Subject: magnetic gripper for our unloading robots

We build robot cells that unload laser and sawing lines at steel service centres. Suction cups leak over holes, and fingers suit only one outline. We need a magnetic gripper, worked by compressed air, for flat steel parts of any outline. We expect to take 150 a year.

The parts are mild steel, 3 mm thick or more. They run from blanks 100 mm square and up to 20 mm thick to plates 400 mm square. Blocks 200 mm square and the largest plates can both weigh 25 kg. The robot centres itself on the outline, but some shapes leave steel under only one half of the gripper. It must hold three times the part's weight, and keep holding if the air fails. It must put every part down on command within half a second, even a 3 mm blank 100 mm square. Parts are often oily, and the robot accelerates sideways at 2.5 m/s². A batch lasts at least a shift, and a fitter is at hand when it changes.

Keep it within 600 mm square, 240 mm high at any moment, and 26 kg. Our robot frame stands on four places, on the gripper's centre lines and 135 mm from its middle. At each it has four M6 screws on a 35 mm circle, at 45 degrees to the centre lines. Front and rear it also takes a 6 mm pin, in a hole and a slot 12 mm deep. Its feet are solid, but the space between them is open.

The robot supplies filtered air at 4.1 to 5.5 bar through two 8 mm tubes from its own valve. There is no electric supply at the gripper. The air around it carries oil mist and iron dust. Whatever rubs on the parts must be renewable with the gripper on the robot.

You are a machine shop without moulding or casting, so please design for that.

## Design

## What the magnets must do

A 25 kg part at three times its weight needs 25 × 9.81 × 3 = 736 N, so I design for a pull of 750 N. It must come from under a 200 mm block as well as a 400 mm plate. The same pull then has to be broken at 4.1 bar. Holding without air or current rules out electromagnets.

| Option | At the brief's limits | Verdict |
|---|---|---|
| Four separate magnet units near the corners | A 100 mm blank in the middle touches none | Out |
| Fixed magnets, pins push the part off | A pin can meet a hole in the part; the magnets never let go of iron dust | Out |
| A plate of magnets, lifted behind a fixed closed face | Works on any outline; the face strips the part and sheds the dust | Chosen |

The magnets are N45 discs, 10 mm thick, on a 14 × 14 grid at 33.75 mm. They cover 13 × 33.75 + 12 = 451 mm. The 36 in the middle are 18 mm across, for compact parts; the other 160 are 12 mm.

## One pull for small and large parts

At 7 mm from the part, I estimate 750 N on a part that covers the whole face, but 350 N on a 200 mm square. At 4 mm the 200 mm square gets 850 N. Each millimetre changes the pull by about a quarter, so a 400 mm plate, with 625 N at 7 mm, would be held with 625 / 0.75³ = 1,481 N at 4 mm. With the moving plate's weight and the seals that takes 1,667 N of the 1,932 N that the cylinder lifts at 4.1 bar, and leaves 265 N for friction in the guides, which can reach 720 N. No fixed gap surely serves both.

A stop nut on the cylinder's upper rod therefore sets the gap, at 1.5 mm a turn: up to 3 mm nearer, or 6 mm further off. The fitter sets it for the batch, to 750 N at most, and jams it with a lock nut. It lands on an acetal washer. At 5.5 bar that bears 2,592 N of air, 750 N of pull and 86 N of weight, over 344 mm²: 10 MPa, where acetal yields at about 65 MPa.

## Force to let go

The moving plate weighs about 8.8 kg, or 86 N, and the cylinder's seals take about 100 N. A centred part needs 750 + 86 + 100 = 936 N. A part under one half of the face adds 2 × 360 N of friction in the guides, and needs 1,656 N.

| Bore, with a 20 mm through rod | Force at 4.1 bar | Verdict |
|---|---|---|
| 50 mm | 1,649 mm² × 0.41 = 676 N | Stalls |
| 63 mm | 2,803 mm² × 0.41 = 1,149 N | Enough for centred parts only |
| 80 mm | 4,712 mm² × 0.41 = 1,932 N | Chosen: larger and heavier, but it also releases heavy parts off centre |

The lift is 25 mm from the 7 mm gap. The cylinder has 28 mm of stroke, as the nearest setting starts 3 mm lower.

## Keeping the plate level under a one-sided part

A part under one half of the face pulls with 375 N at 96 mm, or 36 N m. The cylinder's round rod could not stop the plate turning, so guides are needed. Rods that move with the plate would need more openings in the lid, or have to rise 25 mm into the frame's solid feet. I hang four fixed 16 mm rods from the mounting bosses instead, and let the bushes ride on the plate. Ball guides would suffer from iron dust; oiled, PTFE-lined plain bushes 25 mm long do the work, with 0.06 mm of play.

With the plate's tilt I estimate 55 N m on the guides, 19 N m of it on one rod, and 360 N of friction. With the nut set to 750 N for such a part, all three double. At that rod's 15.4 mm neck this is 38,000 / 359 = 106 MPa, and stainless 303 yields at 190 MPa or more. The neck's sharp corners and fatigue are not in this sum; both must be worked out before release, and the corners rounded.

A 9 mm seat in the boss would bear 6 × 38,000 / (16 × 9²) = 176 MPa at its ends, and could work loose. The seats are therefore 15 mm long, which brings this down to 63 MPa. The bush holders' seats in the carrier, 22 mm across and 11 mm long, bear 6 × 38,000 / (22 × 11²) = 86 MPa. Their 0.06 mm press fit grips with only about 60 MPa, so they can work loose: they need a flange screwed to the carrier, and then a test.

The plate hangs on the piston rod by a ball face in a DIN 6319 conical seat. It floats 0.5 mm each way, so side load goes to the guides and not to the cylinder.

## A thin face that must not bow

The face is 2 mm of non-magnetic stainless steel with 0.5 mm of nitrile rubber. A third millimetre of steel would cost a quarter of the pull and add 2.2 kg.

Clamped only at the walls, 510 mm apart, the sheet would bow 0.00126 × 750 × 510² / 146,500 = 1.7 mm. The plate comes as near as 0.9 mm. Eight posts between face and lid back the sheet, passing the plate through 12 mm holes.

## Pieces and how they are made

At 150 a year everything is cut from plate, bar or sheet.

| Piece | Material | Process | What that asks of the shape |
|---|---|---|---|
| Lid | 6061-T6, anodised | Routed and milled | Five round seats, holes square to the plate |
| Four walls | 6061-T6, anodised | Milled | Straight mitred bars; the rear one has a breather port |
| Carrier (magnet plate) | 6061-T6 precision plate | Milled | All pockets open upward, for one set-up |
| Face sheet | Stainless 304 | Laser-cut | Flat, countersunk |
| Facing | Nitrile | Cut from adhesive sheet | Plain square |
| Posts | 6061-T6 hexagon | Sawn, ends turned | Both ends alike |
| Bosses | 6061-T6, anodised | Turned, then drilled | Pilot and rod seat from one side |
| Guide rods | Stainless 303, chromed | Turned, ground | Relief for the wheel |
| Bush holders | Stainless 303 | Turned | Plain sleeve, still without its flange |
| Coupling, ball sleeve | C45 | Turned | Working faces from one side |
| Stop nut | 11SMnPb30, nickel plated | Turned | Groove where the knurl runs out |
| Stop washer | Acetal | Turned | Plain ring |
| Hood | Stainless 304 | Laser-cut, bent round a block, as its long legs and flaps would strike a press brake's punch | One blank, notched at the corners |

In steel, the lid and carrier would weigh 34 kg instead of 11.8 kg and break the mass limit on their own.

## Bought parts and air

I buy the cylinder, magnets, bushes, conical seat, breather and standard fasteners. Two elbow throttles take the 8 mm tubes. Air at the upper port lowers the plate, air at the lower port lifts it. There are no cables. The robot's valve must stay in its gripping state at an emergency stop. In the box goes a lockable valve that vents the supply ahead of the robot's own valve. It isn't in the model yet.

## Building it, and renewing the face

1. Bolt the cylinder to the lid; add throttles, washer and nuts.
2. Press holders and bushes into the carrier, glue in the magnets, screw on the coupling.
3. Offer the carrier up from below and fit the ball joint through it.
4. Lower the bosses with their rods. Their pilots have 0.3 mm of play, and their screws are tightened with the plate raised, so that each rod finds its bush.
5. Add the walls, seal the mitres, and screw on the face with its posts last.
6. Set the nuts at the final test, then screw the hood over them.

The worn rubber peels off on the robot. The face sheet also comes off from below, once its own 24 screws and the four post screws in the lid are out.

## Verdicts and weak spots

| Target | Verdict |
|---|---|
| 150 a year, no moulds or castings | Met |
| Parts up to 400 mm square | Met: 451 mm of magnets |
| Three times the weight | To be tested; the pulls are estimates and the nut must suit the part |
| Holds without air | Met: weight and attraction keep the plate down |
| Release at 4.1 bar, centred part | Met with the nut set to 750 N: 936 N needed, 1,932 N given |
| Release at 4.1 bar, part off centre | Met by the sum with the nut set to 750 N: 750 + 86 + 100 + 2 × 360 = 1,656 N needed, 1,932 N given. A 63 mm cylinder would fall 507 N short. To be tested, as the friction is an estimate |
| Half a second | To be tested: the longest stroke takes 28 / 100 = 0.28 s, plus valve and filling, and the 80 mm bore takes 4,712 / 2,803 = 1.7 times the air of a 63 mm one. For a heavy part off centre the upper side must first vent to 276 / 4,712 = 0.06 MPa; that time must be worked out for the robot's valve and tubes |
| Drops a 3 mm blank | To be tested: an estimated 4 N is left over the whole face, less on the blank, which weighs 2.3 N. If oil sticks it to the rubber, the facing needs grooves |
| 2.5 m/s² sideways, oily | To be tested: with friction of 0.3, (750 − 245) × 0.3 / 25 = 6 m/s² |
| 600 mm square | Met: 530 mm |
| 240 mm high | Met at work: 220 mm over the hood, inside which the raised rod reaches 216 mm. Missed while the hood comes off for setting: up to 276 mm |
| 26 kg | Met: I budgeted 21 kg, but the pieces add up to about 24.3 kg |
| Frame, pins and air tubes | Met: four M6 on a 35 mm circle at each place, 135 mm out; pins 9.5 mm proud for 12 mm holes; two 8 mm sockets |
| Oil and iron dust | To be tested: mitres sealed, breather filtered; if dust gets in under the walls, that joint needs sealant too |
| Renewable face | Met |

The first two of these stay open; the last two need guarding:
- A nut left too high for a large plate stalls the cylinder, and the part stays on until the nut is turned down. The fitter needs a tested table of settings.
- An uneven part loses a quarter of the pull for each millimetre that it stands off. Two thirds of a turn makes that good, but the buyer must say how uneven parts are.
- A hard emergency stop can shift an oily 25 kg plate. The cell needs a fence that keeps people out and stops such a plate at the robot's full speed.
- The gap under the raised nut is up to 28 mm and could crush a finger. A hood of 1.5 mm sheet over nut and rod closes it, held to the lid by four screws. Before the hood comes off for setting, the plate must be lowered and then the air vented; vented while raised, the plate can sink, as its 86 N come close to the seals' 100 N. The lockable valve must keep the air vented while the hood is off.

Still open, and not in the model below:
- The fence and the fitting of the lockable valve belong to the cell; they hold up the first run, not the model.
- To come off for setting, the hood must rise up to 56 mm to clear the lowered rod, and then reaches 220 + 56 = 276 mm. The robot's frame must leave that room between its feet; if it doesn't, the gripper has to come off the robot for each setting, or the hood needs a front flap that unscrews. The buyer has yet to answer.
- The bush holders' flange and the rounded corners at the guide rods' necks must be drawn before the first gripper is built.

design.py (build123d, millimetres) builds the pieces and their assembly, and ends with product, the parts list, where each made piece names the folder of its shop programs. Its other words: bodies: what moves as one, the first standing still; joins: how the copies of a body hold; joints: a tree, each at 0 in the pose drawn; after: joints that move first; holds_by: the pair that keeps a setting, or hand, or load; stops: copies that meet at the end of a range; cables: drawn only; order: each copy with the way it comes from, and how far; show: about six seconds of the product at work; stands: false if it is held, hung or bolted down; mounted: what a wall, door or bench holds; in_place: wound, tied or threaded where it sits; carries: the load of its use; yearly: how many are made in a year; spec: the ratings, loads, sizes and flows of such a product; drives: what moves each axis; tools: tool points with their payload. Part 1 of 2:

FILE: design.py
"""Square pneumatic permanent-magnet gripper.

An air cylinder lowers a plate of magnets behind a rubber-faced stainless sheet to grip steel parts,
and lifts it to strip them off. The nut on its upper rod sets how near the magnets come, and so the pull."""
import math

from build123d import *


STROKE = 25  # from gripping to released
SETTING_IN, SETTING_OUT = 3, 6  # the stop nut brings the magnets so much nearer, or holds them so much further off
LEAD_IN = 0.5  # chamfer on bores, pilots and edges
SLIP = 0.04  # play of a pilot, off the shaft

# Metric screws by their diameter
PITCH = {3: 0.5, 4: 0.7, 6: 1, 8: 1.25, 10: 1.5}
TAP_DRILL = {3: 2.5, 4: 3.3, 6: 5, 8: 6.8}
CLEARANCE = {4: 4.5, 8: 9}
CAP_HEAD = {4: (7, 3), 8: (13, 6)}  # ISO 4762: head diameter, key
COUNTERSUNK_HEAD = {3: (6.72, 2), 4: (8.96, 2.5)}  # ISO 10642: head diameter, key
COUNTERSINK = {3: 6.8, 4: 9.1}
BUTTON_HEAD_D, BUTTON_HEAD_H, BUTTON_KEY, BUTTON_L = 17.5, 5.5, 6, 25  # ISO 7380 M10 x 25
SCREW, SMALL_SCREW = 4, 3
SCREW_SINK_D, SCREW_SINK = 7.5, 4.2  # counterbore for an M4 cap head
SCREW_THREAD, SCREW_DRILL = 11, 14  # depths of a blind M4 hole

# Box
SIDE = 530
BOX_H = 58
CORNER_CLIP = 8
LID_T = 8
LID_SPIGOT = 1  # stands down between the walls
LID_SPIGOT_PLAY, LID_SPIGOT_R = 0.4, 3
LID_Z = BOX_H - LID_T
FACING_T, FACE_T = 0.5, 2  # rubber, and the stainless sheet that it is stuck to
WALL_T = 10
WALL_Z = FACING_T + FACE_T
WALL_H = LID_Z + LID_SPIGOT - WALL_Z
MITRE_PLAY = 0.1  # off each end of a wall, so that its dowels alone place it
INSIDE = SIDE - 2 * WALL_T
EDGE_SCREW_PITCH, EDGE_SCREW_END = 78, 243
EDGE_SCREW_X = [-EDGE_SCREW_END, *(k * EDGE_SCREW_PITCH for k in range(-2, 3)), EDGE_SCREW_END]
DOWEL_D, DOWEL_L, DOWEL_PROUD = 4, 10, 3.5  # ISO 2338; two in each wall stand up into the lid
DOWEL_X = (-2.5 * EDGE_SCREW_PITCH, 2.5 * EDGE_SCREW_PITCH)
DOWEL_SOCKET_D, DOWEL_SOCKET = 4.1, 4.5  # in the lid's rim
SEAL_W = 2.5  # bead of sealant behind each mitre
BREATHER_X, BREATHER_Z = EDGE_SCREW_PITCH / 2, 37
BREATHER_L, BREATHER_BORE, BREATHER_SLOT = 8, 6, 1.5
G18_D, G18_PITCH, G18_DRILL = 9.73, 0.907, 8.8  # ISO 228 G1/8
G14_D, G14_PITCH = 13.16, 1.337  # ISO 228 G1/4

# Face sheet, screwed flat under the walls, with its facing and its posts
FACE_W = SIDE - 2
FACING_W, FACING_R = 504, 5  # leaves the face screws free
FACE_SCREW_IN, FACE_SCREW_PITCH, FACE_SCREWS = 6.5, 94, 6
FACE_SCREW_X = [(k - (FACE_SCREWS - 1) / 2) * FACE_SCREW_PITCH for k in range(FACE_SCREWS)]
FACE_SCREW_HOLE = 4.2  # wide, so that the countersink leaves a land
FACE_SCREW_THREAD, FACE_SCREW_DRILL = 9.5, 11.5
POST_SQUARE = 248
POST_AF, POST_L = 8, LID_Z - WALL_Z
POST_D, POST_CHAMFER = 9.4, 0.8  # the ends are chamfered from just over the hexagon's corners
POST_RELIEF = 1.5  # clears the plain neck of the stud
POST_HOLE = 12  # where a post passes the carrier
STUD_L = 10

# Bosses: the mounting pads, which also carry the guide rods
BOSS_OUT = 135
BOSS_D, BOSS_H = 45, 17
BOSS_CIRCLE = 35
BOSS_MOUNT = 6  # M6 (ISO 261) for the robot's adapter, which the two pins locate by a hole and a slot
BOSS_PILOT_D, BOSS_PILOT_H = 27, 5
BOSS_FLOAT = 0.3  # play of the pilot: each rod finds its bush before its boss is screwed tight
BOSS_WELL_D, BOSS_WELL = 23, 1  # takes the top of the raised bush
BOSS_SEAT_L, BOSS_SEAT_LEAD = 15, 0.3  # long enough for 38 N m on one rod
BOSS_HOLE = 6.2
PIN_D, PIN_L, PIN_PROUD = 6, 20, 9.5  # ISO 2338
PIN_PRESS, PIN_REAMING, PIN_RUN_OUT = 0.02, 0.2, 1.5  # of pins and dowels: interference, stock to ream, hole drilled deeper

# Magnet plate
MAGNET_PITCH = BOSS_OUT / 4  # each guide stands amid four magnets
MAGNET_ROWS, MAGNET_D = 14, 12
CENTRE_ROWS, CENTRE_MAGNET_D = 6, 18  # larger magnets round the tool point, for compact parts
MAGNET_T, MAGNET_PLAY, MAGNET_EDGE = 10, 0.2, 0.3
MAGNET_MOVED = {0.5: 2, 3.5: -4}  # on the diagonals, so many pitches out, a magnet makes room for the coupling or a post
CARRIER_W, CARRIER_T, CARRIER_R = 460, 12, 10
CARRIER_FLOOR = 0.6  # under each magnet, so that none can touch the face or fall out
POCKET_LEAD = 0.3
LEAST_GAP = 0.9  # between carrier and face when the piston is on the cylinder's floor
CARRIER_Z = WALL_Z + LEAST_GAP + SETTING_IN
CARRIER_TOP = CARRIER_Z + CARRIER_T

# Guides: four rods hang from the bosses, and their bushes ride in the carrier
GUIDE_D, GUIDE_PLAY = 16, 0.06  # the same once the rod is chromed and the bush pressed in; the carrier's dish under full pull takes 0.02 of it
GUIDE_PRESS = 0.05  # of the spigot, which is left unplated
GUIDE_GAP = 0.2  # the rods end this far above the face, and back it when a load is stripped off
GUIDE_Z = BOX_H + BOSS_WELL
GUIDE_L = GUIDE_Z - WALL_Z - GUIDE_GAP
GUIDE_RELIEF_D, GUIDE_RELIEF_W = 15.4, 1.5
GUIDE_NOSE = 1  # chamfer that finds the bush
GUIDE_PIN_DEPTH = PIN_L - PIN_PROUD - (BOSS_H - BOSS_WELL - BOSS_SEAT_L)
BUSH_OD, BUSH_L = 18, 25  # ISO 3547 wrapped bush; its PTFE lining lets the plate rise under a one-sided load
BUSH_CHAMFER, BUSH_EDGE, BUSH_JOINT = 0.6, 0.2, 0.25
BUSH_LEAD_ANGLE = 20  # of the chamfers on the bush and in its holder
BUSH_LIP_D, BUSH_LIP = 17, 1  # the shoulder in the carrier that a bush and its holder are pressed to
HOLDER_D, HOLDER_PRESS, HOLDER_LEAD = 22, 0.06, 1

# Air cylinder, heights from its foot
BORE, ROD_D = 80, 20  # the next smaller bore, 63, can't release a heavy part under one half of the face
CYL_H, CYL_ROUND_D = 82, 88
CYL_BOLT, CYL_BOLT_SQUARE, CYL_LOBE_D = 8, 72, 17
CYL_SINK_D, CYL_SINK = 14, 10.5
CYL_BLEND_R = 3
CYL_GROOVE_D, CYL_GROOVE_OUT, CYL_GROOVE_ANGLE = 3.4, 44.2, 23  # for end-position switches
CYL_PILOT_D, CYL_PILOT_H = 35, 2
CYL_WELL_D, CYL_WELL = 75, 1.2  # lets the air under the piston
PORT_RIB_W, PORT_OUT, PORT_END = 20, 50.5, 15
PORT_DEPTH, PORT_BORE = 8, 5
PORT_Z = (PORT_END, CYL_H - PORT_END)
PISTON_Z, PISTON_T, PISTON_PLAY = 26, 12, 0.4
CYL_FLOOR = PISTON_Z - SETTING_IN  # with the stop nut slack, the piston lands here before the carrier meets the face
PISTON_SEAL_Z, PISTON_MAGNET_Z, PISTON_RING_H, PISTON_RING_D = 1.5, 6.5, 4, 72
PISTON_SEAT_D = 16
COVER_Z, COVER_TOP = PISTON_Z + PISTON_T + STROKE, 77
COVER_D = 81
COVER_HUB_D, COVER_HUB_TOP = 32, 86  # carries the whole face of the stop washer
COVER_NECK_D, COVER_NECK_H = 73, 7  # the upper port opens beside this neck
COVER_RING_Z, COVER_RING_CORD, COVER_RING_GROOVE = 73.5, 2, (1.6, 2.7)
CLIP_T, CLIP_W, CLIP_GROOVE_D = 2, 6, 83.5
CLIP_LUG, CLIP_GAP, CLIP_HOLE = 9, 6, 2.5
ROD_BUSH_D, ROD_BUSH_L = 23, 10
ROD_SEAL_D, ROD_SEAL_H = 26, 4
SEAL_SQUEEZE = 0.5  # of the seals' beads on rod and bore
ROD_BUSH_Z, ROD_SEAL_Z = (0, COVER_HUB_TOP - ROD_BUSH_L - 1), (ROD_BUSH_L + 1, COVER_Z + 2)
ROD_END = -8 - STROKE
ROD_SCREW, ROD_THREAD = 10, 16
ROD_AF, ROD_FLATS_L = 17, 7
ROD_SHOULDER = 91
ROD_TOP = 133
STOP_THREAD, STOP_PITCH = 16, 1.5

# Stroke stop on the upper rod
STOP_WASHER_D, STOP_WASHER_T = 32, 6
STOP_WASHER_BORE = 20.5  # it lies on the cover, captive on the rod; air, pull and weight press it with 10 MPa
STOP_NUT_D, STOP_NUT_H = 32, 20
STOP_NUT_BORE, STOP_NUT_BORE_L = 20.5, 6  # passes over the rod when the stroke is shortened
STOP_NUT_GROOVE_Z, STOP_NUT_GROOVE_W, STOP_NUT_GROOVE_D = 6, 2, 30
STOP_NUT_CHAMFER = 1
SPANNER_HOLE, SPANNER_DEPTH, SPANNER_Z = 4, 4, 14  # for a pin spanner DIN 1810 B 30-32
STOP_NUT_Z = BOX_H + COVER_HUB_TOP + STOP_WASHER_T
LOCK_NUT_AF, LOCK_NUT_H = 24, 8  # thin nut M16 x 1.5

# Hood, which keeps fingers out of the gap under the raised stop nut; heights from the lid
HOOD_T, HOOD_BEND, HOOD_RELIEF = 1.5, 1.5, 1  # sheet, inner radius of its bends, and notch beside them
HOOD_W, HOOD_DEPTH = 96, 64
HOOD_H = ROD_TOP + STROKE + 4  # clears the raised rod
HOOD_FLAP_Z = CYL_H + 1
HOOD_FOOT, HOOD_SCREW_X, HOOD_SCREW_Y = 16, 57, 18

# Floating joint: the carrier hangs on a ball face that is screwed to the piston rod, so that tilt and side load go to the guides
SEAT_D, SEAT_BORE, SEAT_MOUTH, SEAT_H, SEAT_SLOPE = 24, 14.2, 20, 5, 30  # DIN 6319 D 14.2
SEAT_FLOAT, END_PLAY = 0.5, 0.3  # to each side, and under the rod's end
BALL_R, BALL_D = 17, 22  # the ball face that DIN 6319 gives this seat
SLEEVE_D, SLEEVE_BORE, SLEEVE_L, SLEEVE_CHAMFER = 13.5, 10.5, 12, 0.3
COUPLING_D, COUPLING_H = 32, BOX_H + ROD_END - END_PLAY - CARRIER_TOP
COUPLING_FLANGE_D, COUPLING_FLANGE_T, COUPLING_CIRCLE, COUPLING_SCREWS = 58, 4, 44, 4
COUPLING_PILOT_D, COUPLING_PILOT_H = 28, 3
COUPLING_WEB, COUPLING_HOLE = 4, 15.5
COUPLING_THREAD, COUPLING_DRILL = 9.2, 10.4  # in the carrier
SEAT_Z = CARRIER_TOP + COUPLING_H - COUPLING_WEB - SEAT_H
SLEEVE_Z = BOX_H + ROD_END - SLEEVE_L
BALL_CENTRE = SEAT_Z - SLEEVE_Z + SEAT_MOUTH / 2 * math.tan(math.radians(SEAT_SLOPE)) - BALL_R / math.cos(math.radians(SEAT_SLOPE))

# Elbow throttles, lengths from the port face
THROTTLE_THREAD_L = 7
THROTTLE_SEAT, THROTTLE_STEM_D = 1, 12
BANJO_D, BANJO_L = 17, 12
SOCKET_D, SOCKET_REACH, TUBE_D, TUBE_DEPTH = 13, 23, 8, 13
THROTTLE_HEX_AF, THROTTLE_HEX_H = 14, 4
NEEDLE_D, NEEDLE_NUT_AF, NEEDLE_NUT_Z, NEEDLE_NUT_H = 6, 11, 18.5, 2
KNOB_D, KNOB_Z, KNOB_H = 10, 23, 4
KNOB_DIMPLE_D, KNOB_DIMPLE = 3, 1
SOCKET_Z = THROTTLE_SEAT + BANJO_L / 2 + 0.5
SWIVEL = (32, 12)  # lower and upper socket, up from the left

UP = (Align.CENTER, Align.CENTER, Align.MIN)
DOWN = (Align.CENTER, Align.CENTER, Align.MAX)


def ring_of(radius, count, start=0, about=(0, 0)):
    """Points evenly spaced on a circle."""
    turns = [math.radians(start + 360 * k / count) for k in range(count)]
    return [(about[0] + radius * math.cos(t), about[1] + radius * math.sin(t)) for t in turns]


def square_of(side):
    """The corners of a square about the origin."""
    return [(x * side / 2, y * side / 2) for x, y in ((1, 1), (-1, 1), (-1, -1), (1, -1))]


def at_height(points, z):
    return [(x, y, z) for x, y in points]


def sunk(d):
    """How far the head of a countersunk screw lies under the face."""
    return (COUNTERSINK[d] - COUNTERSUNK_HEAD[d][0]) / 2


def round_the_box(places, inset):
    """Points at those places along the front, right, rear and left edge, and that far in from it."""
    return [tuple((side * Pos(x, inset - SIDE / 2)).position)[:2] for side in SIDES for x in places]


def magnet_places(centre):
    """The places of the centre magnets, or of the others; to and fro, row by row."""
    line = [k - (MAGNET_ROWS - 1) / 2 for k in range(MAGNET_ROWS)]
    cells = [(i, j) for row, j in enumerate(line) for i in line[::(-1) ** row] if (max(abs(i), abs(j)) < CENTRE_ROWS / 2) == centre]
    moves = [MAGNET_MOVED.get(abs(i), 0) if abs(i) == abs(j) else 0 for i, j in cells]
    return [tuple(math.copysign(abs(k) * MAGNET_PITCH + move, k) for k in cell) for cell, move in zip(cells, moves)]


# Hole patterns, seen from above
SIDES = [Rot(0, 0, 90 * k) for k in range(4)]  # front, right, rear, left
EDGE_SCREW_XY = round_the_box(EDGE_SCREW_X, WALL_T / 2)
DOWEL_XY = round_the_box(DOWEL_X, WALL_T / 2)
FACE_SCREW_XY = round_the_box(FACE_SCREW_X, FACE_SCREW_IN)
POST_SCREW_XY = square_of(POST_SQUARE)
POST_XY = POST_SCREW_XY + ring_of(2 * MAGNET_PITCH, 4)  # the inner four only bear on the lid, and back the face when a load is stripped off
BOSS_XY = ring_of(BOSS_OUT, 4)  # right, rear, left, front
BOSS_SCREW_XY = [p for boss in BOSS_XY for p in ring_of(BOSS_CIRCLE / 2, 4, 0, boss)]
COUPLING_SCREW_XY = ring_of(COUPLING_CIRCLE / 2, COUPLING_SCREWS)
CYL_BOLT_XY = square_of(CYL_BOLT_SQUARE)
HOOD_SCREW_XY = [(x, y) for x in (-HOOD_SCREW_X, HOOD_SCREW_X) for y in (-HOOD_SCREW_Y, HOOD_SCREW_Y)]
PORTS = [Location((0, -PORT_OUT, BOX_H + z), (90, 0, 180 - angle)) for z, angle in zip(PORT_Z, SWIVEL)]  # lower, upper
MAGNET_XY, CENTRE_MAGNET_XY = magnet_places(centre=False), magnet_places(centre=True)


def circles(part, diameter, z):
    """The round edges of that diameter at that height."""
    return [e for e in part.edges().filter_by(GeomType.CIRCLE) if abs(e.radius - diameter / 2) < 1e-3 and abs(e.arc_center.Z - z) < 1e-3]


# ---------------------------------------------------------------- housing


def make_lid():
    with BuildPart() as lid:
        with BuildSketch(Plane.XY.offset(LID_SPIGOT)) as outline:
            Rectangle(SIDE, SIDE)
            chamfer(outline.vertices(), CORNER_CLIP)
        extrude(amount=LID_T - LID_SPIGOT)
        chamfer(lid.faces().sort_by(Axis.Z)[-1].edges(), LEAD_IN)
        with BuildSketch():
            RectangleRounded(INSIDE - LID_SPIGOT_PLAY, INSIDE - LID_SPIGOT_PLAY, LID_SPIGOT_R)
        extrude(amount=LID_SPIGOT)
        chamfer(lid.faces().sort_by(Axis.Z)[0].edges(), LEAD_IN)
        with Locations((0, 0, LID_T)):
            Hole(CYL_PILOT_D / 2)
        with Locations(*at_height(BOSS_XY, LID_T)):
            Hole(BOSS_PILOT_D / 2)
        chamfer(circles(lid, CYL_PILOT_D, LID_T) + circles(lid, BOSS_PILOT_D, LID_T), LEAD_IN)
        with Locations(*at_height(EDGE_SCREW_XY + POST_SCREW_XY, LID_T)):
            CounterBoreHole(CLEARANCE[SCREW] / 2, SCREW_SINK_D / 2, SCREW_SINK)
        with Locations(*at_height(BOSS_SCREW_XY + HOOD_SCREW_XY, LID_T)):
            Hole(SCREW / 2)
        with Locations(*at_height(CYL_BOLT_XY, LID_T)):
            Hole(CYL_BOLT / 2)
        with Locations(*at_height(DOWEL_XY, LID_SPIGOT)):
            Cylinder(DOWEL_SOCKET_D / 2, DOWEL_SOCKET, align=UP, mode=Mode.SUBTRACT)
    return lid.part


def wall_outline():
    """Outer face on y = 0; each end is a mitre and half of the box's clipped corner."""
    end = [(SIDE / 2 - CORNER_CLIP, 0), ((SIDE - CORNER_CLIP - MITRE_PLAY) / 2, (CORNER_CLIP - MITRE_PLAY) / 2), (INSIDE / 2 - MITRE_PLAY, WALL_T)]
    return end + [(-x, y) for x, y in reversed(end)]


def make_wall():
    with BuildPart() as wall:
        with BuildSketch():
            Polygon(*wall_outline(), align=None)
        extrude(amount=WALL_H)
        with Locations(*[(x, WALL_T / 2, WALL_H) for x in EDGE_SCREW_X]):
            Hole(SCREW / 2, SCREW_THREAD)
            Hole(TAP_DRILL[SCREW] / 2, SCREW_DRILL)
        with Locations(*[(x, WALL_T / 2, WALL_H) for x in DOWEL_X]):
            Hole((DOWEL_D - PIN_PRESS) / 2, DOWEL_L - DOWEL_PROUD)
            Hole((DOWEL_D - PIN_REAMING) / 2, DOWEL_L - DOWEL_PROUD + PIN_RUN_OUT)
        with Locations(*[Location((x, FACE_SCREW_IN, 0), (180, 0, 0)) for x in FACE_SCREW_X]):
            Hole(SMALL_SCREW / 2, FACE_SCREW_THREAD)
            Hole(TAP_DRILL[SMALL_SCREW] / 2, FACE_SCREW_DRILL)
    return wall.part


def make_rear_wall():
    plain = make_wall()
    with BuildPart() as wall:
        add(plain)
        with Locations(Location((BREATHER_X, 0, BREATHER_Z - WALL_Z), (90, 0, 0))):
            Hole(G18_D / 2)  # G1/8 port for the breather
    return wall.part


def make_face_sheet():
    """The outer side is on z = 0."""
    with BuildPart() as sheet:
        with BuildSketch() as outline:
            Rectangle(FACE_W, FACE_W)
            chamfer(outline.vertices(), CORNER_CLIP)
        extrude(amount=FACE_T)
        with Locations(*[Location((x, y, 0), (180, 0, 0)) for x, y in FACE_SCREW_XY]):
            CounterSinkHole(FACE_SCREW_HOLE / 2, COUNTERSINK[SMALL_SCREW] / 2, counter_sink_angle=90)
        with Locations(*POST_XY):
            Hole(SCREW / 2)
    return sheet.part


def make_facing():
    """Oil-proof rubber, whose friction holds the load sideways; peeled off and renewed when worn"""
    with BuildPart() as facing:
        with BuildSketch():
            RectangleRounded(FACING_W, FACING_W, FACING_R)
        extrude(amount=FACING_T)
    return facing.part


def make_post():
    with BuildPart() as post:
        Cylinder(POST_D / 2, POST_L, align=UP)
        chamfer(post.edges().filter_by(GeomType.CIRCLE), POST_CHAMFER)
        with BuildSketch():
            RegularPolygon(POST_AF / 2, 6, major_radius=False)
        extrude(amount=POST_L, mode=Mode.INTERSECT)
        with Locations(Location((0, 0, POST_L)), Location((0, 0, 0), (180, 0, 0))):
            Hole(CLEARANCE[SCREW] / 2, POST_RELIEF)
            Hole(SCREW / 2, SCREW_THREAD)
            Hole(TAP_DRILL[SCREW] / 2, SCREW_DRILL)
    return post.part


def make_boss():
    with BuildPart() as boss:
        Cylinder(BOSS_D / 2, BOSS_H, align=UP)
        Cylinder((BOSS_PILOT_D - BOSS_FLOAT) / 2, BOSS_PILOT_H, align=DOWN)
        with Locations(Location((0, 0, -BOSS_PILOT_H), (180, 0, 0))):
            CounterBoreHole(GUIDE_D / 2, BOSS_WELL_D / 2, BOSS_PILOT_H + BOSS_WELL, BOSS_PILOT_H + BOSS_WELL + BOSS_SEAT_L)  # 16 H7 for the guide rod
        Hole(BOSS_HOLE / 2)
        chamfer(boss.faces().sort_by(Axis.Z)[-1].edges() + boss.faces().sort_by(Axis.Z)[0].edges() + circles(boss, BOSS_D, 0), LEAD_IN)
        chamfer(circles(boss, GUIDE_D, BOSS_WELL), BOSS_SEAT_LEAD)
        with Locations(*at_height(ring_of(BOSS_CIRCLE / 2, 4), BOSS_H)):
            CounterBoreHole(CLEARANCE[SCREW] / 2, SCREW_SINK_D / 2, SCREW_SINK)
        with Locations(*at_height(ring_of(BOSS_CIRCLE / 2, 4, 45), BOSS_H)):
            CounterSinkHole(BOSS_MOUNT / 2, BOSS_MOUNT / 2 + LEAD_IN, counter_sink_angle=90)
    return boss.part


def make_guide_rod():
    """The spigot stands up from z = 0; the hole in it takes a locating pin."""
    with BuildPart() as rod:
        Cylinder(GUIDE_RELIEF_D / 2, GUIDE_RELIEF_W, align=DOWN)
        with Locations((0, 0, -GUIDE_RELIEF_W)):
            Cylinder((GUIDE_D - GUIDE_PLAY) / 2, GUIDE_L - GUIDE_RELIEF_W, align=DOWN)
        Cylinder((GUIDE_D + GUIDE_PRESS) / 2, BOSS_SEAT_L, align=UP)
        chamfer(rod.faces().sort_by(Axis.Z)[0].edges(), GUIDE_NOSE)
        with Locations((0, 0, BOSS_SEAT_L)):
            Hole((PIN_D - PIN_PRESS) / 2, GUIDE_PIN_DEPTH)
            Hole((PIN_D - PIN_REAMING) / 2, GUIDE_PIN_DEPTH + PIN_RUN_OUT)
        chamfer(rod.faces().sort_by(Axis.Z)[-1].edges(), LEAD_IN)
    return rod.part


# ---------------------------------------------------------------- magnet plate


def make_carrier():
    """Stress-relieved precision plate, flat within 0.2; full pull and its weight dish it by 0.2 at the corners. The underside is on z = 0."""
    with BuildPart() as carrier:
        with BuildSketch():
            RectangleRounded(CARRIER_W, CARRIER_W, CARRIER_R)
        extrude(amount=CARRIER_T)
        with Locations((0, 0, CARRIER_T)):
            CounterSinkHole(COUPLING_PILOT_D / 2, COUPLING_PILOT_D / 2 + LEAD_IN, counter_sink_angle=90)
        with Locations(*at_height(BOSS_XY, CARRIER_T)):
            CounterSinkHole(HOLDER_D / 2, HOLDER_D / 2 + LEAD_IN, CARRIER_T - BUSH_LIP, 90)  # 22 H7 for the bush holder
            Hole(BUSH_LIP_D / 2)
        with Locations(*at_height(POST_XY, CARRIER_T)):
            Hole(POST_HOLE / 2)
        with Locations(*at_height(COUPLING_SCREW_XY, CARRIER_T)):
            Hole(SCREW / 2, COUPLING_THREAD)
            Hole(TAP_DRILL[SCREW] / 2, COUPLING_DRILL)
        for places, diameter in ((MAGNET_XY, MAGNET_D + MAGNET_PLAY), (CENTRE_MAGNET_XY, CENTRE_MAGNET_D + MAGNET_PLAY)):
            with Locations(*at_height(places, CARRIER_T)):
                CounterSinkHole(diameter / 2, diameter / 2 + POCKET_LEAD, CARRIER_T - CARRIER_FLOOR, 90)
    return carrier.part


def make_bush_holder():
    """Backs the thin bush over its whole length; it stands on z = 0, and the bush enters from above."""
    mouth = BUSH_OD / 2 + HOLDER_LEAD * math.tan(math.radians(BUSH_LEAD_ANGLE))
    with BuildPart() as holder:
        Cylinder((HOLDER_D + HOLDER_PRESS) / 2, BUSH_L, align=UP)
        chamfer(holder.edges().filter_by(GeomType.CIRCLE), LEAD_IN)
        with Locations((0, 0, BUSH_L)):
            CounterSinkHole(BUSH_OD / 2, mouth, counter_sink_angle=2 * BUSH_LEAD_ANGLE)  # 18 H7 for the bush
    return holder.part


def make_coupling():
    """The flange lies on z = 0; the ball seat floats under the web."""
    with BuildPart() as coupling:
        Cylinder((COUPLING_PILOT_D - SLIP) / 2, COUPLING_PILOT_H, align=DOWN)
        Cylinder(COUPLING_FLANGE_D / 2, COUPLING_FLANGE_T, align=UP)
        Cylinder(COUPLING_D / 2, COUPLING_H, align=UP)
        with Locations(Location((0, 0, -COUPLING_PILOT_H), (180, 0, 0))):
            CounterBoreHole(COUPLING_HOLE / 2, SEAT_D / 2 + SEAT_FLOAT, COUPLING_PILOT_H + COUPLING_H - COUPLING_WEB)
        chamfer(coupling.faces().sort_by(Axis.Z)[0].edges() + circles(coupling, COUPLING_D, COUPLING_H) + circles(coupling, COUPLING_FLANGE_D, COUPLING_FLANGE_T), LEAD_IN)
        with Locations(*at_height(COUPLING_SCREW_XY, COUPLING_FLANGE_T)):
            CounterSinkHole(CLEARANCE[SCREW] / 2, COUNTERSINK[SCREW] / 2, counter_sink_angle=90)
    return coupling.part


def make_ball_sleeve():
    """The rod screw bears on z = 0, and clamps the sleeve to the rod's end; the ball face is greased."""
    with BuildPart() as sleeve:
        Cylinder(BALL_D / 2, SLEEVE_L, align=UP)
        with Locations((0, 0, BALL_CENTRE)):
            Sphere(BALL_R, mode=Mode.INTERSECT)
        Cylinder(SLEEVE_D / 2, SLEEVE_L, align=UP)
        Hole(SLEEVE_BORE / 2)
        chamfer(circles(sleeve, SLEEVE_D, SLEEVE_L) + circles(sleeve, BALL_D, 0), SLEEVE_CHAMFER)
    return sleeve.part


def make_stop_nut():
    with BuildPart() as nut:
        Cylinder(STOP_NUT_D / 2, STOP_NUT_H, align=UP)
        chamfer(nut.edges().filter_by(GeomType.CIRCLE), STOP_NUT_CHAMFER)
        with BuildSketch(Plane.XY.offset(STOP_NUT_GROOVE_Z)):  # run-out of the knurl
            Circle(STOP_NUT_D / 2)
            Circle(STOP_NUT_GROOVE_D / 2, mode=Mode.SUBTRACT)
        extrude(amount=STOP_NUT_GROOVE_W, mode=Mode.SUBTRACT)
        with Locations(Rot(180, 0, 0)):
            CounterBoreHole(STOP_THREAD / 2, STOP_NUT_BORE / 2, STOP_NUT_BORE_L)
        chamfer(circles(nut, STOP_NUT_BORE, 0), LEAD_IN)
        with Locations(Location((0, STOP_NUT_D / 2, SPANNER_Z), (-90, 0, 0))):
            Hole(SPANNER_HOLE / 2, SPANNER_DEPTH)
    return nut.part


def make_stop_washer():
    with BuildPart() as washer:
        Cylinder(STOP_WASHER_D / 2, STOP_WASHER_T, align=UP)
        Hole(STOP_WASHER_BORE / 2)
    return washer.part


def corners_at(sketch, out, height):
    """The corners of a sketch at that height, and that far out to either side."""
    return [v for v in sketch.vertices() if abs(abs(v.X) - out) < 1e-3 and abs(v.Y - height) < 1e-3]


def make_hood():
    """Bent from one sheet, with its feet on z = 0; the front and rear flaps end just over the cylinder."""
    wide, deep, under, bend = HOOD_W / 2, HOOD_DEPTH / 2, HOOD_H - HOOD_T, HOOD_BEND + HOOD_T
    leg = [(wide - HOOD_T, 0), (wide + HOOD_FOOT, 0), (wide + HOOD_FOOT, HOOD_T), (wide, HOOD_T), (wide, HOOD_H)]
    flap = [(deep - HOOD_T, HOOD_FLAP_Z), (deep, HOOD_FLAP_Z), (deep, HOOD_H)]
    with BuildPart() as hood:
        for plane, half, out, reach in ((Plane.XZ, leg, wide, deep), (Plane.YZ, flap, deep, wide)):
            with BuildSketch(plane) as section:
                Polygon(*half, *[(-x, z) for x, z in reversed(half)], (HOOD_T - out, under), (out - HOOD_T, under), align=None)
                fillet(corners_at(section, out, HOOD_H) + corners_at(section, out - HOOD_T, 0), bend)
                fillet(corners_at(section, out - HOOD_T, under) + corners_at(section, out, HOOD_T), HOOD_BEND)
            extrude(amount=reach - bend - HOOD_RELIEF, both=True)
        with Locations(*HOOD_SCREW_XY):
            Hole(CLEARANCE[SCREW] / 2)
    return hood.part


# ---------------------------------------------------------------- bought: the air cylinder


def ring(inner, outer, height):
    with BuildPart() as part:
        with BuildSketch():
            Circle(outer / 2)
            Circle(inner / 2, mode=Mode.SUBTRACT)
        extrude(amount=height)
    return part.part


def make_cylinder_body():
    with BuildPart() as body:
        with BuildSketch() as profile:
            Circle(CYL_ROUND_D / 2)
            for turn in (45, -45):
                SlotCenterToCenter(CYL_BOLT_SQUARE * math.sqrt(2), CYL_LOBE_D, rotation=turn)
            fillet([v for v in profile.vertices() if abs(math.hypot(v.X, v.Y) - CYL_ROUND_D / 2) < 1e-3 and min(abs(v.X), abs(v.Y)) > 1], CYL_BLEND_R)
            Rectangle(PORT_RIB_W, PORT_OUT, align=(Align.CENTER, Align.MAX))
            with Locations(*ring_of(CYL_GROOVE_OUT, 4, CYL_GROOVE_ANGLE), *ring_of(CYL_GROOVE_OUT, 4, -CYL_GROOVE_ANGLE)):
                Circle(CYL_GROOVE_D / 2, mode=Mode.SUBTRACT)
        extrude(amount=CYL_H)
        Cylinder((CYL_PILOT_D - SLIP) / 2, CYL_PILOT_H, align=DOWN)
        chamfer(body.faces().sort_by(Axis.Z)[0].edges(), LEAD_IN)
        with Locations((0, 0, CYL_H)):
            CounterBoreHole(ROD_D / 2 + 0.2, BORE / 2, CYL_H - CYL_FLOOR)
            Hole(COVER_D / 2, CYL_H - COVER_Z - COVER_NECK_H)  # the cover sits on this step
            Hole(CYL_WELL_D / 2, CYL_H - CYL_FLOOR + CYL_WELL)
        for diameter, z, height in ((CLIP_GROOVE_D, COVER_TOP, CLIP_T), (ROD_BUSH_D, ROD_BUSH_Z[0], ROD_BUSH_L), (ROD_SEAL_D, ROD_SEAL_Z[0], ROD_SEAL_H)):
            with Locations((0, 0, z)):
                Cylinder(diameter / 2, height, align=UP, mode=Mode.SUBTRACT)
        with Locations(*at_height(CYL_BOLT_XY, CYL_H)):
            CounterBoreHole(CLEARANCE[CYL_BOLT] / 2, CYL_SINK_D / 2, CYL_SINK)
        with Locations(*[Location((0, -PORT_OUT, z), (90, 0, 0)) for z in PORT_Z]):
            CounterBoreHole(PORT_BORE / 2, G14_D / 2, PORT_DEPTH, 2 * PORT_DEPTH)  # G1/4 ports
        with Locations((0, 2 * PORT_DEPTH + 1 - PORT_OUT, CYL_FLOOR)):
            Hole(PORT_BORE / 2 + 1, CYL_FLOOR - PORT_END + PORT_BORE / 2 + 0.5)  # from the lower port to under the piston
    return body.part


def make_cylinder_cover():
    deep, wide = COVER_RING_GROOVE
    with BuildPart() as cover:
        for diameter, z, top in ((COVER_NECK_D, COVER_Z, COVER_TOP), (COVER_D - SLIP, COVER_Z + COVER_NECK_H, COVER_TOP), (COVER_HUB_D, COVER_TOP, COVER_HUB_TOP)):
            with Locations((0, 0, z)):
                Cylinder(diameter / 2, top - z, align=UP)
        with BuildSketch(Plane.XY.offset(COVER_RING_Z - wide / 2)):
            Circle(COVER_D / 2)
            Circle(COVER_D / 2 - deep, mode=Mode.SUBTRACT)
        extrude(amount=wide, mode=Mode.SUBTRACT)
        Hole(ROD_D / 2 + 0.2)
        for diameter, z, height in ((ROD_BUSH_D, ROD_BUSH_Z[1], ROD_BUSH_L), (ROD_SEAL_D, ROD_SEAL_Z[1], ROD_SEAL_H)):
            with Locations((0, 0, z)):
                Cylinder(diameter / 2, height, align=UP, mode=Mode.SUBTRACT)
    return cover.part


def make_cover_circlip():
    outer = CLIP_GROOVE_D / 2
    lugs = [(side * (CLIP_GAP + CLIP_LUG - 1) / 2, CLIP_LUG / 2 + 2 - outer) for side in (-1, 1)]
    with BuildPart() as clip:
        with BuildSketch():
            Circle(outer + CLIP_W)
            with Locations((0, -0.2 * CLIP_W)):
                Circle(outer - 0.8 * CLIP_W, mode=Mode.SUBTRACT)  # it thins toward the lugs
            with Locations(*lugs):
                Circle(CLIP_LUG / 2)
                Circle(CLIP_HOLE / 2, mode=Mode.SUBTRACT)
            Circle(outer, mode=Mode.INTERSECT)
            Rectangle(CLIP_GAP, 2 * outer, align=(Align.CENTER, Align.MAX), mode=Mode.SUBTRACT)
        extrude(amount=CLIP_T)
    return clip.part


def make_cover_o_ring():
    with BuildPart() as o_ring:
        Torus((COVER_D - COVER_RING_GROOVE[0]) / 2, COVER_RING_CORD / 2)
    return o_ring.part


def make_rod_bush():
    return ring(ROD_D + SLIP, ROD_BUSH_D, ROD_BUSH_L)


def seal(back, bead, height):
    """A ring whose back lies in its groove, and whose round bead runs on rod or bore; both are diameters."""
    wide = 0.8 * height
    root = bead / 2 + math.copysign(wide / 2, back - bead)
    with BuildPart() as part:
        with BuildSketch(Plane.XZ.shift_origin((0, 0, height / 2))):
            with BuildLine():
                Polyline((root, wide / 2), (back / 2, wide / 2), (back / 2, -wide / 2), (root, -wide / 2))
                ThreePointArc((root, -wide / 2), (bead / 2, 0), (root, wide / 2))
            make_face()
        revolve(axis=Axis.Z)
    return part.part


def make_rod_seal():
    return seal(ROD_SEAL_D, ROD_D - 2 * SEAL_SQUEEZE, ROD_SEAL_H)


def make_piston_rod():
    with BuildPart() as rod:
        for diameter, z, top in ((ROD_D, ROD_END, PISTON_Z), (PISTON_SEAT_D, PISTON_Z, PISTON_Z + PISTON_T), (ROD_D, PISTON_Z + PISTON_T, ROD_SHOULDER), (STOP_THREAD, ROD_SHOULDER, ROD_TOP)):
            with Locations((0, 0, z)):
                Cylinder(diameter / 2, top - z, align=UP)
        chamfer(circles(rod, STOP_THREAD, ROD_TOP), 1)
        chamfer(circles(rod, ROD_D, ROD_END) + circles(rod, ROD_D, ROD_SHOULDER), LEAD_IN)
        with Locations(*[(side * (ROD_AF + ROD_D) / 2, 0, ROD_END) for side in (-1, 1)]):
            Box(ROD_D, ROD_D, ROD_FLATS_L, align=UP, mode=Mode.SUBTRACT)  # spanner flats
        with Locations((0, 0, ROD_END)):
            Cylinder(ROD_SCREW / 2, ROD_THREAD + 2, align=UP, mode=Mode.SUBTRACT)
    return rod.part


def make_piston():
    with BuildPart() as piston:
        Cylinder((BORE - PISTON_PLAY) / 2, PISTON_T, align=UP)
        Hole(PISTON_SEAT_D / 2)
        with BuildSketch(Plane.XY.offset(PISTON_SEAL_Z), Plane.XY.offset(PISTON_MAGNET_Z)):
            Circle(BORE / 2)
            Circle(PISTON_RING_D / 2, mode=Mode.SUBTRACT)
        extrude(amount=PISTON_RING_H, mode=Mode.SUBTRACT)
    return piston.part


def make_piston_seal():
    return seal(PISTON_RING_D, BORE + 2 * SEAL_SQUEEZE, PISTON_RING_H)


def make_piston_magnet():
    return ring(PISTON_RING_D, BORE - 1, PISTON_RING_H)


# ---------------------------------------------------------------- bought: fittings and standard parts


def make_throttle_stem():
    """Seats on z = 0; the G1/4 thread points to -z."""
    hexagon, middle = THROTTLE_SEAT + BANJO_L, THROTTLE_SEAT + BANJO_L / 2
    with BuildPart() as stem:
        Cylinder(G14_D / 2, THROTTLE_THREAD_L, align=DOWN)
        Cylinder(BANJO_D / 2, THROTTLE_SEAT, align=UP)
        Cylinder(THROTTLE_STEM_D / 2, hexagon, align=UP)
        Cylinder(NEEDLE_D / 2, KNOB_Z, align=UP)
        for flats, z, height in ((THROTTLE_HEX_AF, hexagon, THROTTLE_HEX_H), (NEEDLE_NUT_AF, NEEDLE_NUT_Z, NEEDLE_NUT_H)):
            with BuildSketch(Plane.XY.offset(z)):
                RegularPolygon(flats / 2, 6, major_radius=False)
            extrude(amount=height)
        with Locations((0, 0, KNOB_Z)):
            Cylinder(KNOB_D / 2, KNOB_H, align=UP)
        chamfer(stem.faces().sort_by(Axis.Z)[-1].edges() + stem.faces().sort_by(Axis.Z)[0].edges(), LEAD_IN)
        with Locations(*at_height(ring_of(KNOB_D / 2 + 0.2, 16), KNOB_Z)):
            Cylinder(0.5, KNOB_H, align=UP, mode=Mode.SUBTRACT)  # knurl
        with Locations((0, 0, KNOB_Z + KNOB_H)):
            Hole(KNOB_DIMPLE_D / 2, KNOB_DIMPLE)  # the needle's riveted end
        with Locations((0, 0, middle + PORT_BORE / 2)):
            Cylinder(PORT_BORE / 2, 2 * middle + THROTTLE_THREAD_L, align=DOWN, mode=Mode.SUBTRACT)
        with Locations(Location((0, 0, middle), (0, 90, 0))):
            Hole(PORT_BORE / 2 - 0.5)
    return stem.part


def make_throttle_banjo():
    """Swivels on the stem; the push-in socket for 8 mm tube points to +x."""
    socket = Location((0, 0, SOCKET_Z), (0, 90, 0))
    with BuildPart() as banjo:
        with Locations((0, 0, THROTTLE_SEAT)):
            Cylinder(BANJO_D / 2, BANJO_L, align=UP)
        with Locations(socket):
            Cylinder(SOCKET_D / 2 - 1.5, SOCKET_REACH, align=UP)
        with Locations(socket * Pos(0, 0, SOCKET_REACH - 3)):
            Cylinder(SOCKET_D / 2, TUBE_DEPTH - 3, align=DOWN)
        with Locations(socket * Pos(0, 0, SOCKET_REACH)):
            Cylinder(SOCKET_D / 2 - 0.5, 1.5, align=DOWN)  # release collar
            CounterBoreHole(PORT_BORE / 2, TUBE_D / 2, TUBE_DEPTH - 1, SOCKET_REACH)
        Hole(THROTTLE_STEM_D / 2)
        with Locations((0, 0, THROTTLE_SEAT + BANJO_L / 2)):
            Cylinder(THROTTLE_STEM_D / 2 + 1.5, BANJO_L - 4, mode=Mode.SUBTRACT)  # air runs round the stem
    return banjo.part


def make_breather():
    """A porous, headless plug; its slotted face is on z = 0, flush with the wall."""
    with BuildPart() as breather:
        Cylinder(G18_D / 2, BREATHER_L, align=DOWN)  # the R1/8 taper that jams in the port is drawn parallel
        Box(BREATHER_SLOT, BREATHER_BORE + 1, BREATHER_SLOT, align=DOWN, mode=Mode.SUBTRACT)
        with Locations((0, 0, -BREATHER_L)):
            Cylinder(BREATHER_BORE / 2, BREATHER_L / 2, align=UP, mode=Mode.SUBTRACT)
    return breather.part


def make_ball_seat():
    """The mouth of its cone is on z = 0."""
    with BuildPart() as seat:
        Cylinder(SEAT_D / 2, SEAT_H, align=UP)
        with Locations(Rot(180, 0, 0)):
            CounterSinkHole(SEAT_BORE / 2, SEAT_MOUTH / 2, counter_sink_angle=180 - 2 * SEAT_SLOPE)
    return seat.part


def make_magnet(diameter):
    with BuildPart() as magnet:
        Cylinder(diameter / 2, MAGNET_T, align=UP)
        chamfer(magnet.edges().filter_by(GeomType.CIRCLE), MAGNET_EDGE)
    return magnet.part


def make_guide_bush():
    """The joint of the rolled strip is at -y."""
    with BuildPart() as bush:
        Cylinder(BUSH_OD / 2, BUSH_L, align=UP)
        chamfer(bush.edges().filter_by(GeomType.CIRCLE), BUSH_CHAMFER, BUSH_CHAMFER * math.tan(math.radians(BUSH_LEAD_ANGLE)), reference=bush.faces().filter_by(GeomType.CYLINDER)[0])
        Hole(GUIDE_D / 2)
        chamfer(circles(bush, GUIDE_D, 0) + circles(bush, GUIDE_D, BUSH_L), BUSH_EDGE)
        with Locations((0, -BUSH_OD / 2)):
            Box(BUSH_JOINT, BUSH_OD, BUSH_L, align=UP, mode=Mode.SUBTRACT)
    return bush.part


def make_corner_seal():
    """Sealant that closes a mitre against dust."""
    with BuildPart() as bead:
        Box(SEAL_W, SEAL_W, LID_Z - WALL_Z, align=UP)
    return bead.part


def make_lock_nut():
    with BuildPart() as nut:
        Cylinder(LOCK_NUT_AF * 0.6, LOCK_NUT_H, align=UP)
        chamfer(nut.edges().filter_by(GeomType.CIRCLE), 1.5, LOCK_NUT_AF * 0.1 + 0.2, reference=nut.faces().filter_by(GeomType.CYLINDER)[0])
        with BuildSketch():
            RegularPolygon(LOCK_NUT_AF / 2, 6, major_radius=False)
        extrude(amount=LOCK_NUT_H, mode=Mode.INTERSECT)
        Hole(STOP_THREAD / 2)
    return nut.part


def make_cap_screw(d, length):
    head, key = CAP_HEAD[d]
    with BuildPart() as screw:
        Cylinder(head / 2, d, align=UP)
        Cylinder(d / 2, length, align=DOWN)
        chamfer(circles(screw, head, d) + circles(screw, d, -length), d / 10)
        with BuildSketch(Plane.XY.offset(d)):
            RegularPolygon(key / 2, 6, major_radius=False)
        extrude(amount=-0.55 * d, mode=Mode.SUBTRACT)
    return screw.part


def make_countersunk_screw(d, length):
    head, key = COUNTERSUNK_HEAD[d]
    with BuildPart() as screw:
        Cone(d / 2, head / 2, (head - d) / 2, align=DOWN)
        Cylinder(d / 2, length, align=DOWN)
        chamfer(circles(screw, d, -length), d / 10)
        with BuildSketch():
            RegularPolygon(key / 2, 6, major_radius=False)
        extrude(amount=-0.4 * d, mode=Mode.SUBTRACT)
    return screw.part


def make_rod_screw():
    with BuildPart() as screw:
        Cylinder(BUTTON_HEAD_D / 2, BUTTON_HEAD_H, align=UP)
        fillet(screw.faces().sort_by(Axis.Z)[-1].edges(), 0.85 * BUTTON_HEAD_H)
        Cylinder(ROD_SCREW / 2, BUTTON_L, align=DOWN)
        chamfer(circles(screw, ROD_SCREW, -BUTTON_L), LEAD_IN)
        with BuildSketch(Plane.XY.offset(BUTTON_HEAD_H)):
            RegularPolygon(BUTTON_KEY / 2, 6, major_radius=False)
        extrude(amount=-0.6 * BUTTON_HEAD_H, mode=Mode.SUBTRACT)
    return screw.part


def make_stud():
    with BuildPart() as stud:
        Cylinder(SCREW / 2, STUD_L, align=UP)
        chamfer(stud.faces().sort_by(Axis.Z)[-1].edges(), LEAD_IN)
    return stud.part


def make_pin(d, length):
    with BuildPart() as pin:
        Cylinder(d / 2, length, align=UP)
        chamfer(pin.edges().filter_by(GeomType.CIRCLE), d / 10)
    return pin.part

if __name__ == "__main__":
    wall, post, boss, guide_rod = make_wall(), make_post(), make_boss(), make_guide_rod()
    magnet, centre_magnet, bush_holder, guide_bush = make_magnet(MAGNET_D), make_magnet(CENTRE_MAGNET_D), make_bush_holder(), make_guide_bush()
    pin, dowel, stud, corner_seal = make_pin(PIN_D, PIN_L), make_pin(DOWEL_D, DOWEL_L), make_stud(), make_corner_seal()
    rod_bush, rod_seal, stem, banjo = make_rod_bush(), make_rod_seal(), make_throttle_stem(), make_throttle_banjo()
    lid_screw, boss_screw, cylinder_bolt = make_cap_screw(SCREW, 12), make_cap_screw(SCREW, 20), make_cap_screw(CYL_BOLT, 80)
    hood_screw = make_cap_screw(SCREW, 8)
    face_screw, coupling_screw = make_countersunk_screw(SMALL_SCREW, 10), make_countersunk_screw(SCREW, 12)
    front, right, rear, left = [side * Pos(0, -SIDE / 2, WALL_Z) for side in SIDES]

    assembly = Compound(children=[
        Location((0, 0, 0)) * make_facing(),  # Facing-1
        Location((0, 0, FACING_T)) * make_face_sheet(),  # Face sheet-1
        *[Location((x, y, FACING_T + sunk(SMALL_SCREW)), (180, 0, 0)) * face_screw for x, y in FACE_SCREW_XY],  # Face screw
        *[place * wall for place in (front, right, left)],  # Wall
        rear * make_rear_wall(),  # Rear wall-1
        Location((-BREATHER_X, SIDE / 2, BREATHER_Z), (-90, 0, 0)) * make_breather(),  # Breather-1
        *[Location((x, y, WALL_Z + WALL_H + DOWEL_PROUD - DOWEL_L)) * dowel for x, y in DOWEL_XY],  # Dowel
        *[Location((x, y, WALL_Z)) * corner_seal for x, y in square_of(INSIDE - SEAL_W)],  # Corner seal
        *[Location((x, y, FACING_T)) * stud for x, y in POST_XY],  # Stud
        *[Location((x, y, WALL_Z)) * post for x, y in POST_XY],  # Post
        Location((0, 0, LID_Z)) * make_lid(),  # Lid-1
        *[Location((x, y, BOX_H - SCREW_SINK)) * lid_screw for x, y in EDGE_SCREW_XY],  # Edge screw
        *[Location((x, y, BOX_H - SCREW_SINK)) * lid_screw for x, y in POST_SCREW_XY],  # Post screw
        *[Location((x, y, BOX_H)) * boss for x, y in BOSS_XY],  # Boss
        *[Location((x, y, BOX_H + BOSS_H - SCREW_SINK)) * boss_screw for x, y in BOSS_SCREW_XY],  # Boss screw
        *[Location((x, y, GUIDE_Z)) * guide_rod for x, y in BOSS_XY],  # Guide rod
        *[Location((x, y, BOX_H + BOSS_H + PIN_PROUD - PIN_L)) * pin for x, y in BOSS_XY[1::2]],  # Locating pin
        Location((0, 0, BOX_H)) * make_cylinder_body(),  # Cylinder body-1
        Location((0, 0, BOX_H)) * make_cylinder_cover(),  # Cylinder cover-1
        Location((0, 0, BOX_H + COVER_TOP)) * make_cover_circlip(),  # Cover circlip-1
        Location((0, 0, BOX_H + COVER_RING_Z)) * make_cover_o_ring(),  # Cover O-ring-1
        *[Location((0, 0, BOX_H + z)) * rod_bush for z in ROD_BUSH_Z],  # Rod bush
        *[Location((0, 0, BOX_H + z)) * rod_seal for z in ROD_SEAL_Z],  # Rod seal
        *[Location((x, y, BOX_H + CYL_H - CYL_SINK)) * cylinder_bolt for x, y in CYL_BOLT_XY],  # Cylinder bolt
        *[port * stem for port in PORTS],  # Throttle stem
        *[port * banjo for port in PORTS],  # Throttle banjo
        Location((0, 0, BOX_H)) * make_piston_rod(),  # Piston rod-1
        Location((0, 0, BOX_H + PISTON_Z)) * make_piston(),  # Piston-1
        Location((0, 0, BOX_H + PISTON_Z + PISTON_SEAL_Z)) * make_piston_seal(),  # Piston seal-1
        Location((0, 0, BOX_H + PISTON_Z + PISTON_MAGNET_Z)) * make_piston_magnet(),  # Piston magnet-1
        Location((0, 0, STOP_NUT_Z - STOP_WASHER_T)) * make_stop_washer(),  # Stop washer-1
        Location((0, 0, STOP_NUT_Z)) * make_stop_nut(),  # Stop nut-1
        Location((0, 0, STOP_NUT_Z + STOP_NUT_H)) * make_lock_nut(),  # Lock nut-1
        Location((0, 0, BOX_H)) * make_hood(),  # Hood-1
        *[Location((x, y, BOX_H + HOOD_T)) * hood_screw for x, y in HOOD_SCREW_XY],  # Hood screw
        Location((0, 0, SLEEVE_Z)) * make_ball_sleeve(),  # Ball sleeve-1
        Location((0, 0, SLEEVE_Z), (180, 0, 0)) * make_rod_screw(),  # Rod screw-1
        Location((0, 0, SEAT_Z)) * make_ball_seat(),  # Ball seat-1
        Location((0, 0, CARRIER_TOP)) * make_coupling(),  # Coupling-1
        Location((0, 0, CARRIER_Z)) * make_carrier(),  # Carrier-1
        *[Location((x, y, CARRIER_TOP + COUPLING_FLANGE_T - sunk(SCREW))) * coupling_screw for x, y in COUPLING_SCREW_XY],  # Coupling screw
        *[Location((x, y, CARRIER_Z + BUSH_LIP)) * bush_holder for x, y in BOSS_XY],  # Bush holder
        *[side * Pos(BOSS_OUT, 0, CARRIER_Z + BUSH_LIP) * guide_bush for side in SIDES],  # Guide bush
        *[Location((x, y, CARRIER_Z + CARRIER_FLOOR)) * magnet for x, y in MAGNET_XY],  # Magnet
        *[Location((x, y, CARRIER_Z + CARRIER_FLOOR)) * centre_magnet for x, y in CENTRE_MAGNET_XY],  # Centre magnet
    ])


def copies(name, count):
    return [f"{name}-{k + 1}" for k in range(count)]


def thread(male, d, pitch, start, end):
    return {"male": male, "d": d, "pitch": pitch, "from": list(start), "to": list(end)}


def put(what, way, travel):
    return {"put": what, "from": way, "travel": travel}


ABOVE, BELOW = [0, 0, 1], [0, 0, -1]
OUTWARD = [[0, -1, 0], [1, 0, 0], [0, 1, 0], [-1, 0, 0]]
WALLS = ["Wall-1", "Wall-2", "Rear wall-1", "Wall-3"]
MAGNETS = copies("Magnet", len(MAGNET_XY)) + copies("Centre magnet", len(CENTRE_MAGNET_XY))
DOWELS = [[f"Dowel-{2 * k + 1}", f"Dowel-{2 * k + 2}"] for k in range(4)]
STUDS = copies("Stud", len(POST_XY))
CYLINDER = f"compact air cylinder {BORE} x {STROKE + SETTING_IN}, double-acting, through rod {ROD_D}, magnetic piston, G1/4 ports, 10 bar"
THROTTLE = "elbow throttle valve G1/4, meter-out, push-in for 8 mm tube, 10 bar"
CYLINDER_FIXED = ["Cylinder body-1", "Cylinder cover-1", "Cover circlip-1", "Cover O-ring-1", *copies("Rod bush", 2), *copies("Rod seal", 2)]
CYLINDER_MOVING = ["Piston rod-1", "Piston-1", "Piston seal-1", "Piston magnet-1"]
BLACK = "#272e33 anodised"
A_MM = 360 / STOP_PITCH  # degrees that move a nut by one mm
PISTON_AREA = math.pi / 4 * (BORE**2 - ROD_D**2)
# Pull in N on a flat, centred, square part of mild steel, 3 mm thick or more:
#   side of the part      100   200   250   300   400   whole face
#   stop nut as it is      85   350   420   450   625   750
#   1 turn up             135   540   650   700     -     -
#   2 turns up            210   850     -     -     -     -
# The nut is set so that the part at hand is pulled with PULL, three times the rated load, and no more: at 0.41 MPa the piston
# gives 2.3 times this and the plate's weight. From about 890 N, a part under one half of the face stays on until the nut is turned down again.
# Each mm that an uneven part stands off costs a quarter of the pull, and two thirds of a turn makes it good.
# A part under one half of the face gives 36 N m with the nut as it is. With the plate's tilt the guides then take 55 N m, and their friction costs 360 N.
# With the nut set to PULL for such a part, all of these double.
# Released, 4 N of pull is left over the whole face.
PULL = 750

product = {
    "name": "Pneumatic permanent-magnet plate gripper",
    "yearly": 150,
    "pieces": {
        "Lid": {"folder": "lid", "material": "aluminium 6061-T6", "finish": BLACK},
        "Wall": {"folder": "wall", "material": "aluminium 6061-T6", "finish": BLACK},
        "Rear wall": {"folder": "rear_wall", "material": "aluminium 6061-T6", "finish": BLACK},
        "Face sheet": {"folder": "face_sheet", "material": "stainless steel 304", "finish": "stainless steel"},
        "Facing": {"folder": "facing", "material": "rubber NBR", "finish": "black rubber"},
        "Post": {"folder": "post", "material": "aluminium 6061-T6", "finish": "aluminium"},
        "Boss": {"folder": "boss", "material": "aluminium 6061-T6", "finish": BLACK},
        "Guide rod": {"folder": "guide_rod", "material": "stainless steel 303", "finish": "chrome"},
        "Carrier": {"folder": "carrier", "material": "aluminium 6061-T6", "finish": "aluminium"},
        "Bush holder": {"folder": "bush_holder", "material": "stainless steel 303", "finish": "stainless steel"},
        "Ball sleeve": {"folder": "ball_sleeve", "material": "steel C45", "finish": "blackened steel"},
        "Coupling": {"folder": "coupling", "material": "steel C45", "finish": "zinc steel"},
        "Stop nut": {"folder": "stop_nut", "material": "free-cutting steel 11SMnPb30", "finish": "nickel",
                     "threads": [thread(False, STOP_THREAD, STOP_PITCH, (0, 0, STOP_NUT_BORE_L), (0, 0, STOP_NUT_H))]},
        "Stop washer": {"folder": "stop_washer", "material": "acetal (POM)", "finish": "#9a9896 plastic"},
        "Hood": {"folder": "hood", "material": "stainless steel 304", "finish": "stainless steel"},
        "Cylinder body": {"bought": CYLINDER, "material": "aluminium", "finish": "aluminium", "grams": 650,
                          "threads": [thread(False, G14_D, G14_PITCH, (0, -PORT_OUT, z), (0, PORT_DEPTH - PORT_OUT, z)) for z in PORT_Z]},
        "Cylinder cover": {"bought": CYLINDER, "material": "aluminium", "finish": "aluminium", "grams": 169},
        "Cover circlip": {"bought": CYLINDER, "material": "spring steel", "finish": "nickel", "grams": 16},
        "Cover O-ring": {"bought": CYLINDER, "material": "rubber NBR", "finish": "black rubber", "grams": 0.9},
        "Rod bush": {"bought": CYLINDER, "material": "bronze", "finish": "bronze", "grams": 8},
        "Rod seal": {"bought": CYLINDER, "material": "rubber NBR", "finish": "black rubber", "grams": 1},
        "Piston rod": {"bought": CYLINDER, "material": "steel", "finish": "chrome", "grams": 358,
                       "threads": [thread(False, ROD_SCREW, PITCH[ROD_SCREW], (0, 0, ROD_END), (0, 0, ROD_END + ROD_THREAD)),
                                   thread(True, STOP_THREAD, STOP_PITCH, (0, 0, ROD_TOP), (0, 0, ROD_SHOULDER))]},
        "Piston": {"bought": CYLINDER, "material": "aluminium", "finish": "aluminium", "grams": 137},
        "Piston seal": {"bought": CYLINDER, "material": "rubber NBR", "finish": "black rubber", "grams": 4.5},
        "Piston magnet": {"bought": CYLINDER, "material": "bonded ferrite", "finish": "dark grey plastic", "grams": 12},
        "Throttle stem": {"bought": THROTTLE, "material": "brass", "finish": "nickel", "grams": 27,
                          "threads": [thread(True, G14_D, G14_PITCH, (0, 0, 0), (0, 0, -THROTTLE_THREAD_L))]},
        "Throttle banjo": {"bought": THROTTLE, "material": "PBT", "finish": "#3a4048 plastic", "grams": 4},
        "Breather": {"bought": "sintered bronze flush breather plug R1/8, slotted, 40 micron", "material": "bronze", "finish": "bronze", "grams": 3,
                     "threads": [thread(True, G18_D, G18_PITCH, (0, 0, 0), (0, 0, -BREATHER_L))]},
        "Lock nut": {"bought": "ISO4035 M16x1.5", "finish": "nickel"},  # sold as ISO 8675 with this fine pitch
        "Ball seat": {"bought": "conical seat DIN 6319 D 14.2, case-hardened", "material": "hardened steel", "finish": "blackened steel", "grams": 9.7},
        "Magnet": {"bought": f"neodymium disc magnet {MAGNET_D} x {MAGNET_T}, N45, nickel plated, magnetised along its axis", "material": "neodymium", "finish": "nickel", "grams": 8.5},
        "Centre magnet": {"bought": f"neodymium disc magnet {CENTRE_MAGNET_D} x {MAGNET_T}, N45, nickel plated, magnetised along its axis", "material": "neodymium", "finish": "nickel", "grams": 19.1},
        "Guide bush": {"bought": f"wrapped composite bush {GUIDE_D} x {BUSH_OD} x {BUSH_L}, ISO 3547, friction 0.08 at most when oiled",
                       "material": "mild steel strip with sintered bronze and PTFE lining", "finish": "tin-plated steel", "grams": 10},
        "Corner seal": {"bought": "neutral-cure silicone sealant, bead", "material": "silicone", "finish": "black rubber", "grams": 0.3},
        "Locating pin": {"bought": "ISO2338 6x20", "finish": "stainless steel"},
        "Dowel": {"bought": "ISO2338 4x10", "finish": "stainless steel"},
        "Stud": {"bought": "STUD M4x10", "finish": "stainless steel"},  # the hardened kind, which clinches in stainless sheet
        "Edge screw": {"bought": "ISO4762 M4x12", "finish": "stainless steel"},
        "Post screw": {"bought": "ISO4762 M4x12", "finish": "stainless steel"},
        "Boss screw": {"bought": "ISO4762 M4x20", "finish": "stainless steel"},
        "Hood screw": {"bought": "ISO4762 M4x8", "finish": "stainless steel"},
        "Coupling screw": {"bought": "ISO10642 M4x12", "finish": "stainless steel"},
        "Face screw": {"bought": "ISO10642 M3x10", "finish": "stainless steel"},
